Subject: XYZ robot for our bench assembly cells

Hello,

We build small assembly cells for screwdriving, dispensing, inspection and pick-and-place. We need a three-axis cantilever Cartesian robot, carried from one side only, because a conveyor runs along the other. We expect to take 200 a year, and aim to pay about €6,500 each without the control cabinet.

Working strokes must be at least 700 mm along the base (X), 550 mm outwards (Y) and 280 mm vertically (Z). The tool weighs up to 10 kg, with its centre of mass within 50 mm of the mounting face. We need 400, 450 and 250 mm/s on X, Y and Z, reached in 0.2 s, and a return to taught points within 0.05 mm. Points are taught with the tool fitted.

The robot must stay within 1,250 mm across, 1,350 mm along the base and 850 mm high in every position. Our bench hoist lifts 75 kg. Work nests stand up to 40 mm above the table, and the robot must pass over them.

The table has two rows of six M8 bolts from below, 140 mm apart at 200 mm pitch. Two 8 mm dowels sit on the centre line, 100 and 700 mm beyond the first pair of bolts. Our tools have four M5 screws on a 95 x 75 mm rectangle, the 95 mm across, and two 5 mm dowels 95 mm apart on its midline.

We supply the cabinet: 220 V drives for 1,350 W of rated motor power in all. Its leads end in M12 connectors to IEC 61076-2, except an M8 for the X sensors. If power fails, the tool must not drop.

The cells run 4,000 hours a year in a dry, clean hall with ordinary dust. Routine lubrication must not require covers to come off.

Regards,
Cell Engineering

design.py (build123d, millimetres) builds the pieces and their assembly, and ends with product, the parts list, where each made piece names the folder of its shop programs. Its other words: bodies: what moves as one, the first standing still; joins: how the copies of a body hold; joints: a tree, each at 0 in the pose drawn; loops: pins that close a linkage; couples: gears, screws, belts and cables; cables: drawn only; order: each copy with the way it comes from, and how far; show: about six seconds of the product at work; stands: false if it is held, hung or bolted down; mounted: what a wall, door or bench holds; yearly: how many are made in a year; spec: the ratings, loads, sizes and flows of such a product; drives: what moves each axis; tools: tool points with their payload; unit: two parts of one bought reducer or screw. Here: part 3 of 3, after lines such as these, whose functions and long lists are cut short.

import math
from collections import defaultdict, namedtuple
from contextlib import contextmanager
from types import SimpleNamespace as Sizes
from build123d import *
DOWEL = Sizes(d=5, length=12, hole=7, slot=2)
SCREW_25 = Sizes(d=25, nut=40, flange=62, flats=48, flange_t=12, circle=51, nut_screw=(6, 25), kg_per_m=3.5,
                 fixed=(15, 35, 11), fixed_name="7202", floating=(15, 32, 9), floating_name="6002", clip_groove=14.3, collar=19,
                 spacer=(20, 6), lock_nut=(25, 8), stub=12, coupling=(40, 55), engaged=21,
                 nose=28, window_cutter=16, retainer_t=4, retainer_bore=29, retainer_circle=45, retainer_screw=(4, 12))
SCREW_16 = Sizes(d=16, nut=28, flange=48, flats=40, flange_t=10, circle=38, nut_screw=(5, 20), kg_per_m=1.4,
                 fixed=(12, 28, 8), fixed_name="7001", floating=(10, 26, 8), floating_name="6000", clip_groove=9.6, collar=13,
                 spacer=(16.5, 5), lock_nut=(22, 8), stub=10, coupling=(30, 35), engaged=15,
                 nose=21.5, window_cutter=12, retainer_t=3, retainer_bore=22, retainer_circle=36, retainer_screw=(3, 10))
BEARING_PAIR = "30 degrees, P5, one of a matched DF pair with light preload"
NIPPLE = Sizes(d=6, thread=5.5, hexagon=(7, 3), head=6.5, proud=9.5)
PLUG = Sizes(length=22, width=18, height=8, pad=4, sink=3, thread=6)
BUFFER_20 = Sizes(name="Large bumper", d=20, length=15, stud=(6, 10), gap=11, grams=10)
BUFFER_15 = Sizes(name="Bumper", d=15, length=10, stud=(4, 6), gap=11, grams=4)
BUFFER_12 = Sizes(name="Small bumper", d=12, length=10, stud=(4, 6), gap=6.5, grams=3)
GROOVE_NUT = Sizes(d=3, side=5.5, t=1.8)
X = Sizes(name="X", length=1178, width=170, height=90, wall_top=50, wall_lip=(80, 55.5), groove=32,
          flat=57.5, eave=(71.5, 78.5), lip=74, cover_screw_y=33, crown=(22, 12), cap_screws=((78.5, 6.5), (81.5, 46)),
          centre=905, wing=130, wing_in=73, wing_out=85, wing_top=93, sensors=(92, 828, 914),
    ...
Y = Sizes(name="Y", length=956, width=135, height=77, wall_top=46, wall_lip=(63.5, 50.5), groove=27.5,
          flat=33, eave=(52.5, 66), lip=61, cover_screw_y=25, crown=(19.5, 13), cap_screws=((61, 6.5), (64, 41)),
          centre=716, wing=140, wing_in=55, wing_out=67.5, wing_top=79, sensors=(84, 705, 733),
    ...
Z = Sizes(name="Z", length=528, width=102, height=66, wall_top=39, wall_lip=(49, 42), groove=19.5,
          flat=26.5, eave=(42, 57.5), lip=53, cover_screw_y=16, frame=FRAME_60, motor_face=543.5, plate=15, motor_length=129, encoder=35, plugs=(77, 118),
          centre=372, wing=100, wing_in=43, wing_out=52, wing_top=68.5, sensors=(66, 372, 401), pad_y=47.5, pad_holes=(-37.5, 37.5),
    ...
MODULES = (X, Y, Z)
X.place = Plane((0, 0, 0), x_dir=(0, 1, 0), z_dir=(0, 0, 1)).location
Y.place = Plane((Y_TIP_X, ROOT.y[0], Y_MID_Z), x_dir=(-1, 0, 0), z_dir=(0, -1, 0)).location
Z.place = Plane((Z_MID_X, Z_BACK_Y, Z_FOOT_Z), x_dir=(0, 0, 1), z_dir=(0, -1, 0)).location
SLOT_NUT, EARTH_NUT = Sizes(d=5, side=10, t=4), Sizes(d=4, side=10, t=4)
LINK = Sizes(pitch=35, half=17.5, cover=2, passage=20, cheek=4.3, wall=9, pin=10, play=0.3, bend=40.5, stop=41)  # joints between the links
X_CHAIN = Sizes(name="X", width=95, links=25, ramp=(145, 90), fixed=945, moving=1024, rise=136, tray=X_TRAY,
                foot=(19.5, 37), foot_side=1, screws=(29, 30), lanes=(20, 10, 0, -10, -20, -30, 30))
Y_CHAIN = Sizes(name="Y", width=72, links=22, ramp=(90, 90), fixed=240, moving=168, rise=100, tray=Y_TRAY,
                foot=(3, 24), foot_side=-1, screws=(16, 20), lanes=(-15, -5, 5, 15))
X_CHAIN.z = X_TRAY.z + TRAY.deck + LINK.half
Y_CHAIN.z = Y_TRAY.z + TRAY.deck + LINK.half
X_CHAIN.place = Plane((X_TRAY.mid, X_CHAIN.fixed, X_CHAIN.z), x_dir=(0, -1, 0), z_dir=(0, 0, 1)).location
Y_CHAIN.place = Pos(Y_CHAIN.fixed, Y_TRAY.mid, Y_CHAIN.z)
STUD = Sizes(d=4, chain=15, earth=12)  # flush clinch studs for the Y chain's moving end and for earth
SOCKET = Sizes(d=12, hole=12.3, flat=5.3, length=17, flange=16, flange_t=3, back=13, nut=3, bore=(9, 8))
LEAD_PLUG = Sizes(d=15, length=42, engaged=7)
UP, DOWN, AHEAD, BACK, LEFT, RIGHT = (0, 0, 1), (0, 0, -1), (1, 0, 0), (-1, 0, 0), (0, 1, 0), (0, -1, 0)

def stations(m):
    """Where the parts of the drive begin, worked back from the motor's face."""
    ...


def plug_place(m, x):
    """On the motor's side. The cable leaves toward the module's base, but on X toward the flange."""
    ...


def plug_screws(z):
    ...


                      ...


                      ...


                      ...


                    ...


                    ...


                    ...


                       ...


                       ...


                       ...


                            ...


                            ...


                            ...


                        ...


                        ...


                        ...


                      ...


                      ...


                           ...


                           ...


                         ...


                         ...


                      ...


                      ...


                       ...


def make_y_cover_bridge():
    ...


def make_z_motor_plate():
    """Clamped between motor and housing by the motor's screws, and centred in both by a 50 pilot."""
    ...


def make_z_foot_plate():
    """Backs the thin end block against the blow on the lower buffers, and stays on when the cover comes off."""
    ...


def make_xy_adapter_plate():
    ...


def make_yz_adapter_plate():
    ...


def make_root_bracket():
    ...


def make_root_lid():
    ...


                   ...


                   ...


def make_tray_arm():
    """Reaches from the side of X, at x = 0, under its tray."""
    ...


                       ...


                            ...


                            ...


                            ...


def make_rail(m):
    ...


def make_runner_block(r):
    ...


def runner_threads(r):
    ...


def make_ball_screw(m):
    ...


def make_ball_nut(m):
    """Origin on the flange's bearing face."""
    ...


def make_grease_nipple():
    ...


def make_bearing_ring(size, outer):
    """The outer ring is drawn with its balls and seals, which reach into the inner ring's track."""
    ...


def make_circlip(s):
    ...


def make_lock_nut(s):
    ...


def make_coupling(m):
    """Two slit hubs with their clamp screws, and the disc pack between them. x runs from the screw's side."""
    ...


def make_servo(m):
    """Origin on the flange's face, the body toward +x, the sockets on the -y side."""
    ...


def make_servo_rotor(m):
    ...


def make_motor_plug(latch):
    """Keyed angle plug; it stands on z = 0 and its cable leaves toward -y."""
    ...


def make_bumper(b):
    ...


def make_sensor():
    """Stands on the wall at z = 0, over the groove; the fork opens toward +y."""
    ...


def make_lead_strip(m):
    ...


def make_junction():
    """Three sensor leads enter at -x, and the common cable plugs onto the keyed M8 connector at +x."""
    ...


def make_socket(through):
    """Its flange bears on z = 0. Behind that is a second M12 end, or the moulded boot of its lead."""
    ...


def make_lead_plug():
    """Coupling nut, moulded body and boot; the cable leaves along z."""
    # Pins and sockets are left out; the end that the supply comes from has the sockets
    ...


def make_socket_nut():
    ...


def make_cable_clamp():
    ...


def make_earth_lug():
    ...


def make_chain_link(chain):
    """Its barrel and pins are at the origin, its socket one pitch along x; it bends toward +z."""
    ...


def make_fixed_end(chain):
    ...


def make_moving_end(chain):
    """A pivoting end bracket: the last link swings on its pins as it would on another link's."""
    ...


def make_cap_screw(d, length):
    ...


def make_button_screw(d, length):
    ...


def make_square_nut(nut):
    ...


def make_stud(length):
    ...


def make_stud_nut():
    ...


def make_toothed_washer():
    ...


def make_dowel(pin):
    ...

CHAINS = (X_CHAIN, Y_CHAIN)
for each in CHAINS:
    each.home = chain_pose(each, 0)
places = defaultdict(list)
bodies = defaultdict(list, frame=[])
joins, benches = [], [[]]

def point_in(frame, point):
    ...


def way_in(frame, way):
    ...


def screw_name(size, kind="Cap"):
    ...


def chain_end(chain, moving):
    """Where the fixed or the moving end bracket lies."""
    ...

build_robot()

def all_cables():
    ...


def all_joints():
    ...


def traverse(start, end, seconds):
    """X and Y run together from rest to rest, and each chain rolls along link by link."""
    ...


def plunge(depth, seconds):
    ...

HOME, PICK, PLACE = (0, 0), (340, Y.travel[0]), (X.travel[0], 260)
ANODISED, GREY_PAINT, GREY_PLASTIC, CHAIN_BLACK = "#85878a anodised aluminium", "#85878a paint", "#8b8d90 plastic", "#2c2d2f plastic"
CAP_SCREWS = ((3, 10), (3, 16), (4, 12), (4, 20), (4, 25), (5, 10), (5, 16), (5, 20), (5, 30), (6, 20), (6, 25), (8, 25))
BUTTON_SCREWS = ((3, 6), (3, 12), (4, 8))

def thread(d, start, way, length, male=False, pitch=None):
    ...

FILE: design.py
def all_pieces():
    pieces = {}

    def made(material, finish, *names):
        pieces.update({name: {"folder": name.lower().replace(" ", "_"), "material": material, "finish": finish} for name in names})

    def bought(name, sold_as, material, finish, grams, *threads):
        pieces[name] = {"bought": sold_as, "material": material, "finish": finish, "grams": round(grams, 1)} | ({"threads": list(threads)} if threads else {})

    made("aluminium 6063-T6", ANODISED, *(f"{n} {piece}" for piece in ("profile", "cover") for n in "XYZ"), "Root bracket", "X tray", "Y tray")
    made("aluminium 6061-T6", ANODISED, *(f"{n} {piece}" for piece in ("carriage", "drive housing", "end block") for n in "XYZ"),
         "Y cover bridge", "Z motor plate", "Z foot plate", "XY adapter plate", "YZ adapter plate", "Tray arm")
    made("ABS", GREY_PLASTIC, "X end cap", "Y end cap")
    made("steel C45", "blackened steel", "Large retainer", "Small retainer", "Large spacer", "Small spacer")
    made("steel DC01", GREY_PAINT, "Root lid")
    made("structural steel S355", GREY_PAINT, "Tray angle", "X chain bracket", "Y chain bracket")
    made("steel DC01", "zinc steel", *(m.flag for m in MODULES))
    made("mild steel S235", "zinc steel", "Connector plate")

    for m in MODULES:
        n, r, s, at = m.name, m.rail, m.screw, stations(m)
        length = m.rail_span[1] - m.rail_span[0]
        guide = f"profile rail linear guide size {r.w}, {length} long, grade H, with two self-lubricating runner blocks"
        bought(f"{n} rail", guide, "steel", "blackened steel", r.kg_per_m * length)
        bought(f"{n} runner block", guide, "steel", "steel", r.block_grams, *(thread(r.block_screw[0], p, DOWN, r.thread) for p in runner_threads(r)))
        unit = f"ball screw {s.d} x {m.lead} C7 with finished ends and flanged nut, grease port in the flange face"
        bought(f"{n} ball screw", unit, "steel", "steel", s.kg_per_m * at.lock_nut, thread(s.fixed[0], (at.lock_nut - 3, 0, 0), AHEAD, s.lock_nut[1] + 4, True, 1))
        bought(f"{n} ball nut", unit, "steel", "steel", m.nut_grams)
        # The bays of X and Y take short-frame servos with serial encoders, to the catalogue sizes SGM7J-08 and SGM7J-04
        servo = (f"AC servo motor 220 V {m.watts} W 3000 rpm, {m.frame.side} square, {m.motor_length} long, with 24-bit absolute encoder"
                 + " and 24 V brake 1.3 N m" * (m is Z))
        bought(f"{n} servo", servo, "aluminium", GREY_PAINT, 0.75 * m.motor_grams,
               *(thread(3, point_in(plug_place(m, x), p), LEFT, PLUG.thread) for x in m.plugs for p in plug_screws(0)))
        bought(f"{n} servo rotor", servo, "steel", "steel", 0.25 * m.motor_grams)
        b, (d, stud) = m.buffer, m.buffer.stud
        bought(b.name, f"polyurethane buffer {b.d} x {b.length}, 80 Shore A, with M{d} stud", "TPU", "black rubber", b.grams, thread(d, (0, 0, 0), DOWN, stud, True))
        bought(f"{n} lead strip", "soft cover strip for an 8 mm slot, cut to length", "TPE", GREY_PLASTIC, 0.011 * (m.sensors[1] - m.sensors[0]))
    for size, m, grams in (("Large", X, 2), ("Small", Y, 1)):
        s = m.screw
        for ring, share in (("inner", 7), ("outer", 14)):
            bought(f"Bearing {s.fixed_name} {ring} ring", "sealed angular contact ball bearing {} {} x {} x {}, {}".format(s.fixed_name, *s.fixed, BEARING_PAIR),
                   "steel", "steel", share * grams)
            bought(f"Bearing {s.floating_name} {ring} ring", "sealed ball bearing {} 2RS {} x {} x {}".format(s.floating_name, *s.floating), "steel", "steel", 0.8 * share * grams)
        bought(f"{size} lock nut", f"self-locking bearing lock nut M{s.fixed[0]} x 1", "steel", "blackened steel", 12 + 3 * grams,
               thread(s.fixed[0], (0, 0, 0), UP, s.lock_nut[1], pitch=1))
        bought(f"{size} circlip", f"circlip DIN 471 {s.floating[0]} x 1", "spring steel", "blackened steel", 0.4 * grams)
        pieces[f"{size} circlip"]["flexible"] = True
        bought(f"{size} coupling", "clamp disc coupling {} x {}, bores {} and {}".format(*s.coupling, s.stub, m.frame.shaft[0]), "aluminium", "aluminium", 70 * grams)
    for c in CHAINS:
        series = f"closed cable chain {LINK.passage} x {c.width - 2 * LINK.wall} R50 with snap lids and separators"
        for piece, share in (("link", 0.5), ("fixed end", 0.45), ("moving end", 0.2)):
            bought(f"{c.name} chain {piece}", f"{series}, {piece}", "PA6-GF30", CHAIN_BLACK, share * c.width)
    bought("Power plug", "keyed servo power plug, 6 poles, 250 V 15 A", "PA6", GREY_PLASTIC, 10)
    bought("Encoder plug", "keyed encoder plug, 9 poles", "PA6", GREY_PLASTIC, 8)
    bought("Grease nipple", "grease nipple DIN 71412 A M6", "steel", "zinc steel", 3, thread(NIPPLE.d, (0, 0, 0), DOWN, NIPPLE.thread, True))
    bought("Limit sensor", "slot photo sensor 24 V 35 mA, T shape, 5 mm slot", "PBT", "#55575a plastic", 4)
    bought("Sensor junction", "moulded three-way sensor junction 24 V with M8 plug", "PA6", "black plastic", 12)
    front, coded = thread(SOCKET.d, (0, 0, 0), UP, SOCKET.length, True, 1), "IP67, coded for power (630 V 16 A) or signals"
    bought("Socket", f"M12 panel feed-through socket, {coded}", "brass", "chrome", 22, front,
           thread(SOCKET.d, (0, 0, -SOCKET.back), UP, SOCKET.back - SOCKET.flange_t, True, 1))
    bought("Lead socket", f"M12 panel socket moulded onto its lead, {coded}", "brass", "chrome", 18, front)
    bought("Lead plug", f"M12 plug moulded onto its lead, {coded}", "PA6", "black plastic", 15, thread(SOCKET.d, (0, 0, 0), UP, LEAD_PLUG.engaged + 1, pitch=1))
    bought("Socket nut", "flat panel nut M12 x 1", "brass", "chrome", 3, thread(SOCKET.d, (0, 0, 0), UP, SOCKET.nut, pitch=1))
    bought("Cable clamp", "split cable clamp with rubber liners for 5, 6.5 and 6 mm, stackable", "PA6", "black plastic", 4)
    bought("Earth lug", "earth ring terminal M4", "copper", "zinc steel", 1)
    bought("Groove nut", "square nut DIN 562 M3", "steel", "zinc steel", 0.4, thread(3, (0, 0, 0), UP, GROOVE_NUT.t))
    for name, nut in (("Slot nut", SLOT_NUT), ("Earth nut", EARTH_NUT)):
        bought(name, f"square slot nut M{nut.d} for a 6 mm slot, with teeth that cut through anodising", "steel", "zinc steel", 2, thread(nut.d, (0, 0, 0), UP, nut.t))
    bought("Toothed washer", "toothed lock washer DIN 6797 A M4", "spring steel", "zinc steel", 0.1)
    for name, length, finish in (("Clinch stud", STUD.chain, GREY_PAINT), ("Earth stud", STUD.earth, "zinc steel")):
        pieces[name] = {"bought": f"STUD M{STUD.d}x{length}", "finish": finish}
    pieces["Stud nut"] = {"bought": f"ISO10511 M{STUD.d}"}
    pieces |= {f"Dowel {pin.d}x{pin.length}": {"bought": f"ISO2338 {pin.d}x{pin.length}"} for pin in (DOWEL,)}
    pieces |= {screw_name((d, length)): {"bought": f"ISO4762 M{d}x{length}", "finish": "blackened steel"} for d, length in CAP_SCREWS}
    pieces |= {screw_name((d, length), "Button"): {"bought": f"ISO7380 M{d}x{length}", "finish": "blackened steel"} for d, length in BUTTON_SCREWS}
    return pieces


def placed(piece, shape):
    return [place * shape for place in places[piece]]


if __name__ == "__main__":
    assembly = Compound(children=[
        *placed("X profile", make_x_profile()),  # X profile
        *placed("Y profile", make_y_profile()),  # Y profile
        *placed("Z profile", make_z_profile()),  # Z profile
        *placed("X cover", make_x_cover()),  # X cover
        *placed("Y cover", make_y_cover()),  # Y cover
        *placed("Z cover", make_z_cover()),  # Z cover
        *placed("X carriage", make_x_carriage()),  # X carriage
        *placed("Y carriage", make_y_carriage()),  # Y carriage
        *placed("Z carriage", make_z_carriage()),  # Z carriage
        *placed("X drive housing", make_x_drive_housing()),  # X drive housing
        *placed("Y drive housing", make_y_drive_housing()),  # Y drive housing
        *placed("Z drive housing", make_z_drive_housing()),  # Z drive housing
        *placed("X end block", make_x_end_block()),  # X end block
        *placed("Y end block", make_y_end_block()),  # Y end block
        *placed("Z end block", make_z_end_block()),  # Z end block
        *placed("X end cap", make_x_end_cap()),  # X end cap
        *placed("Y end cap", make_y_end_cap()),  # Y end cap
        *placed("Large retainer", make_large_retainer()),  # Large retainer
        *placed("Small retainer", make_small_retainer()),  # Small retainer
        *placed("Large spacer", make_large_spacer()),  # Large spacer
        *placed("Small spacer", make_small_spacer()),  # Small spacer
        *placed("Long flag", make_long_flag()),  # Long flag
        *placed("Wide flag", make_wide_flag()),  # Wide flag
        *placed("Short flag", make_short_flag()),  # Short flag
        *placed("Y cover bridge", make_y_cover_bridge()),  # Y cover bridge
        *placed("Z motor plate", make_z_motor_plate()),  # Z motor plate
        *placed("Z foot plate", make_z_foot_plate()),  # Z foot plate
        *placed("XY adapter plate", make_xy_adapter_plate()),  # XY adapter plate
        *placed("YZ adapter plate", make_yz_adapter_plate()),  # YZ adapter plate
        *placed("Root bracket", make_root_bracket()),  # Root bracket
        *placed("Root lid", make_root_lid()),  # Root lid
        *placed("X tray", make_x_tray()),  # X tray
        *placed("Y tray", make_y_tray()),  # Y tray
        *placed("Tray arm", make_tray_arm()),  # Tray arm
        *placed("Tray angle", make_tray_angle()),  # Tray angle
        *placed("X chain bracket", make_x_chain_bracket()),  # X chain bracket
        *placed("Y chain bracket", make_y_chain_bracket()),  # Y chain bracket
        *placed("Connector plate", make_connector_plate()),  # Connector plate
        *placed("X rail", make_rail(X)),  # X rail
        *placed("Y rail", make_rail(Y)),  # Y rail
        *placed("Z rail", make_rail(Z)),  # Z rail
        *placed("X runner block", make_runner_block(X.rail)),  # X runner block
        *placed("Y runner block", make_runner_block(Y.rail)),  # Y runner block
        *placed("Z runner block", make_runner_block(Z.rail)),  # Z runner block
        *placed("X ball screw", make_ball_screw(X)),  # X ball screw
        *placed("Y ball screw", make_ball_screw(Y)),  # Y ball screw
        *placed("Z ball screw", make_ball_screw(Z)),  # Z ball screw
        *placed("X ball nut", make_ball_nut(X)),  # X ball nut
        *placed("Y ball nut", make_ball_nut(Y)),  # Y ball nut
        *placed("Z ball nut", make_ball_nut(Z)),  # Z ball nut
        *placed("X servo", make_servo(X)),  # X servo
        *placed("Y servo", make_servo(Y)),  # Y servo
        *placed("Z servo", make_servo(Z)),  # Z servo
        *placed("X servo rotor", make_servo_rotor(X)),  # X servo rotor
        *placed("Y servo rotor", make_servo_rotor(Y)),  # Y servo rotor
        *placed("Z servo rotor", make_servo_rotor(Z)),  # Z servo rotor
        *placed("Bearing 7202 inner ring", make_bearing_ring(SCREW_25.fixed, False)),  # Bearing 7202 inner ring
        *placed("Bearing 7202 outer ring", make_bearing_ring(SCREW_25.fixed, True)),  # Bearing 7202 outer ring
        *placed("Bearing 7001 inner ring", make_bearing_ring(SCREW_16.fixed, False)),  # Bearing 7001 inner ring
        *placed("Bearing 7001 outer ring", make_bearing_ring(SCREW_16.fixed, True)),  # Bearing 7001 outer ring
        *placed("Bearing 6002 inner ring", make_bearing_ring(SCREW_25.floating, False)),  # Bearing 6002 inner ring
        *placed("Bearing 6002 outer ring", make_bearing_ring(SCREW_25.floating, True)),  # Bearing 6002 outer ring
        *placed("Bearing 6000 inner ring", make_bearing_ring(SCREW_16.floating, False)),  # Bearing 6000 inner ring
        *placed("Bearing 6000 outer ring", make_bearing_ring(SCREW_16.floating, True)),  # Bearing 6000 outer ring
        *placed("Large lock nut", make_lock_nut(SCREW_25)),  # Large lock nut
        *placed("Large circlip", make_circlip(SCREW_25)),  # Large circlip
        *placed("Large coupling", make_coupling(X)),  # Large coupling
        *placed("Small lock nut", make_lock_nut(SCREW_16)),  # Small lock nut
        *placed("Small circlip", make_circlip(SCREW_16)),  # Small circlip
        *placed("Small coupling", make_coupling(Y)),  # Small coupling
        *placed("X chain link", make_chain_link(X_CHAIN)),  # X chain link
        *placed("X chain fixed end", make_fixed_end(X_CHAIN)),  # X chain fixed end
        *placed("X chain moving end", make_moving_end(X_CHAIN)),  # X chain moving end
        *placed("Y chain link", make_chain_link(Y_CHAIN)),  # Y chain link
        *placed("Y chain fixed end", make_fixed_end(Y_CHAIN)),  # Y chain fixed end
        *placed("Y chain moving end", make_moving_end(Y_CHAIN)),  # Y chain moving end
        *placed("Power plug", make_motor_plug(False)),  # Power plug
        *placed("Encoder plug", make_motor_plug(True)),  # Encoder plug
        *placed("Large bumper", make_bumper(BUFFER_20)),  # Large bumper
        *placed("Bumper", make_bumper(BUFFER_15)),  # Bumper
        *placed("Small bumper", make_bumper(BUFFER_12)),  # Small bumper
        *placed("Grease nipple", make_grease_nipple()),  # Grease nipple
        *placed("Limit sensor", make_sensor()),  # Limit sensor
        *placed("X lead strip", make_lead_strip(X)),  # X lead strip
        *placed("Y lead strip", make_lead_strip(Y)),  # Y lead strip
        *placed("Z lead strip", make_lead_strip(Z)),  # Z lead strip
        *placed("Sensor junction", make_junction()),  # Sensor junction
        *placed("Socket", make_socket(True)),  # Socket
        *placed("Lead socket", make_socket(False)),  # Lead socket
        *placed("Lead plug", make_lead_plug()),  # Lead plug
        *placed("Socket nut", make_socket_nut()),  # Socket nut
        *placed("Cable clamp", make_cable_clamp()),  # Cable clamp
        *placed("Earth lug", make_earth_lug()),  # Earth lug
        *placed("Groove nut", make_square_nut(GROOVE_NUT)),  # Groove nut
        *placed("Slot nut", make_square_nut(SLOT_NUT)),  # Slot nut
        *placed("Earth nut", make_square_nut(EARTH_NUT)),  # Earth nut
        *placed("Dowel 5x12", make_dowel(DOWEL)),  # Dowel 5x12
        *placed("Clinch stud", make_stud(STUD.chain)),  # Clinch stud
        *placed("Earth stud", make_stud(STUD.earth)),  # Earth stud
        *placed("Stud nut", make_stud_nut()),  # Stud nut
        *placed("Toothed washer", make_toothed_washer()),  # Toothed washer
        *placed("Cap screw M3x10", make_cap_screw(3, 10)),  # Cap screw M3x10
        *placed("Cap screw M3x16", make_cap_screw(3, 16)),  # Cap screw M3x16
        *placed("Cap screw M4x12", make_cap_screw(4, 12)),  # Cap screw M4x12
        *placed("Cap screw M4x20", make_cap_screw(4, 20)),  # Cap screw M4x20
        *placed("Cap screw M4x25", make_cap_screw(4, 25)),  # Cap screw M4x25
        *placed("Cap screw M5x10 with thread lock", make_cap_screw(5, 10)),  # Cap screw M5x10 with thread lock
        *placed("Cap screw M5x16", make_cap_screw(5, 16)),  # Cap screw M5x16
        *placed("Cap screw M5x20", make_cap_screw(5, 20)),  # Cap screw M5x20
        *placed("Cap screw M5x30", make_cap_screw(5, 30)),  # Cap screw M5x30
        *placed("Cap screw M6x20", make_cap_screw(6, 20)),  # Cap screw M6x20
        *placed("Cap screw M6x25", make_cap_screw(6, 25)),  # Cap screw M6x25
        *placed("Cap screw M8x25", make_cap_screw(8, 25)),  # Cap screw M8x25
        *placed("Button screw M3x6 with thread lock", make_button_screw(3, 6)),  # Button screw M3x6 with thread lock
        *placed("Button screw M3x12", make_button_screw(3, 12)),  # Button screw M3x12
        *placed("Button screw M4x8 with thread lock", make_button_screw(4, 8)),  # Button screw M4x8 with thread lock
    ])

product = {
    "name": "Three-axis cantilever Cartesian robot",
    "yearly": 200,
    "pieces": all_pieces(),
    "bodies": dict(bodies),
    "joins": joins,
    "joints": all_joints(),

    "couples": [{"follows": f"{m.name} screw", "drive": m.name, "ratio": -360 / m.lead, "between": [f"{m.name} ball screw-1", f"{m.name} ball nut-1"], "unit": True}
                for m in MODULES],
    "loops": [{"between": [f"{c.name} link {c.links}", f"{c.name} slide"], "at": point_in(chain_end(c, True), (0, 0, 0)), "axis": way_in(c.place, RIGHT)} for c in CHAINS],
    # Thrust is the motor's torque x 2 pi x 0.85 / lead; the peak is three times that.
    "drives": [{"joint": m.name, "by": [f"{m.name} servo-1", f"{m.name} servo rotor-1"], "rated": m.rated, "peak": 3 * m.rated, "speed": m.speed, "brake": m is Z}
               for m in MODULES],
    "tools": [{"on": "Z carriage-1", "at": point_in(Z.place, (Z.centre, 0, Z.wing_top)), "payload_kg": 10}],
    # The cabinet is left out; its cables plug into the eight feed-throughs of the connector plate and into the X sensor junction,
    #   and its earth wire goes onto the plate's stud. Every lead is made up and tested, with moulded plugs, before it is laid in.
    # 220 V, three phases and earth, from three servo drives, in 6.5 mm cables: X 4.7 A (14 A peak) by a lead through X's slot;
    #   Y 2.7 A (8 A) by the X chain to a socket on the root bracket, and a short lead from there; Z 1.5 A (4.5 A) by both chains.
    #   A 16 A breaker in the cabinet feeds the drives, and each drive trips when its motor is overloaded.
    # Earth: a core of each power cable bonds its motor, and through the screws its module. Wires of their own, which no plug parts, bond
    #   the connector plate, the X profile, both chain brackets and the Y tray; the plate's toothed slot nuts bond the X tray.
    # 5 V 0.2 A from each drive to its encoder, backed by a cell at the drive: 6 mm cables of four twisted pairs, beside the power cables.
    # 24 V 0.3 A from the brake relay to the Z brake: two more cores in the Z power cable. Without it the brake holds.
    # 24 V 0.35 A from the cabinet's supply to nine sensors (two limits and home on each axis): 2.5 mm leads to a junction,
    #   then a 5 mm cable of five cores. Each limit goes to its drive's overtravel input, which brakes at peak torque; home goes to the controller.
    # The stop button on the cabinet gives stop category 1 of IEC 60204-1: all drives brake at peak torque, X within 9 mm, and 0.1 s later
    #   the safety relay takes their torque off and drops the brake relay. If a drive trips or the mains fail, its normally closed
    #   dynamic brake relay shorts the motor's windings, which stops X in about 25 mm and Y in about 15.
    "cables": all_cables(),
    # Cables have no steps: sensor leads go in before their strips, motor leads with their motors, and the rest into the open chains
    "order": benches[0],
    "show": [*traverse(HOME, PICK, 1.6), *plunge(170, 1.05), *traverse(PICK, PLACE, 1.2), *plunge(170, 1.05), *traverse(PLACE, HOME, 2.2)],
    "stands": False,
    "mounted": ["X profile-1"],  # on the user's bed, by twelve M8 bolts from below and two dowels; these are left out
    "spec": {"grams": 57000, "volts": 220, "watts": sum(m.watts for m in MODULES)},
}
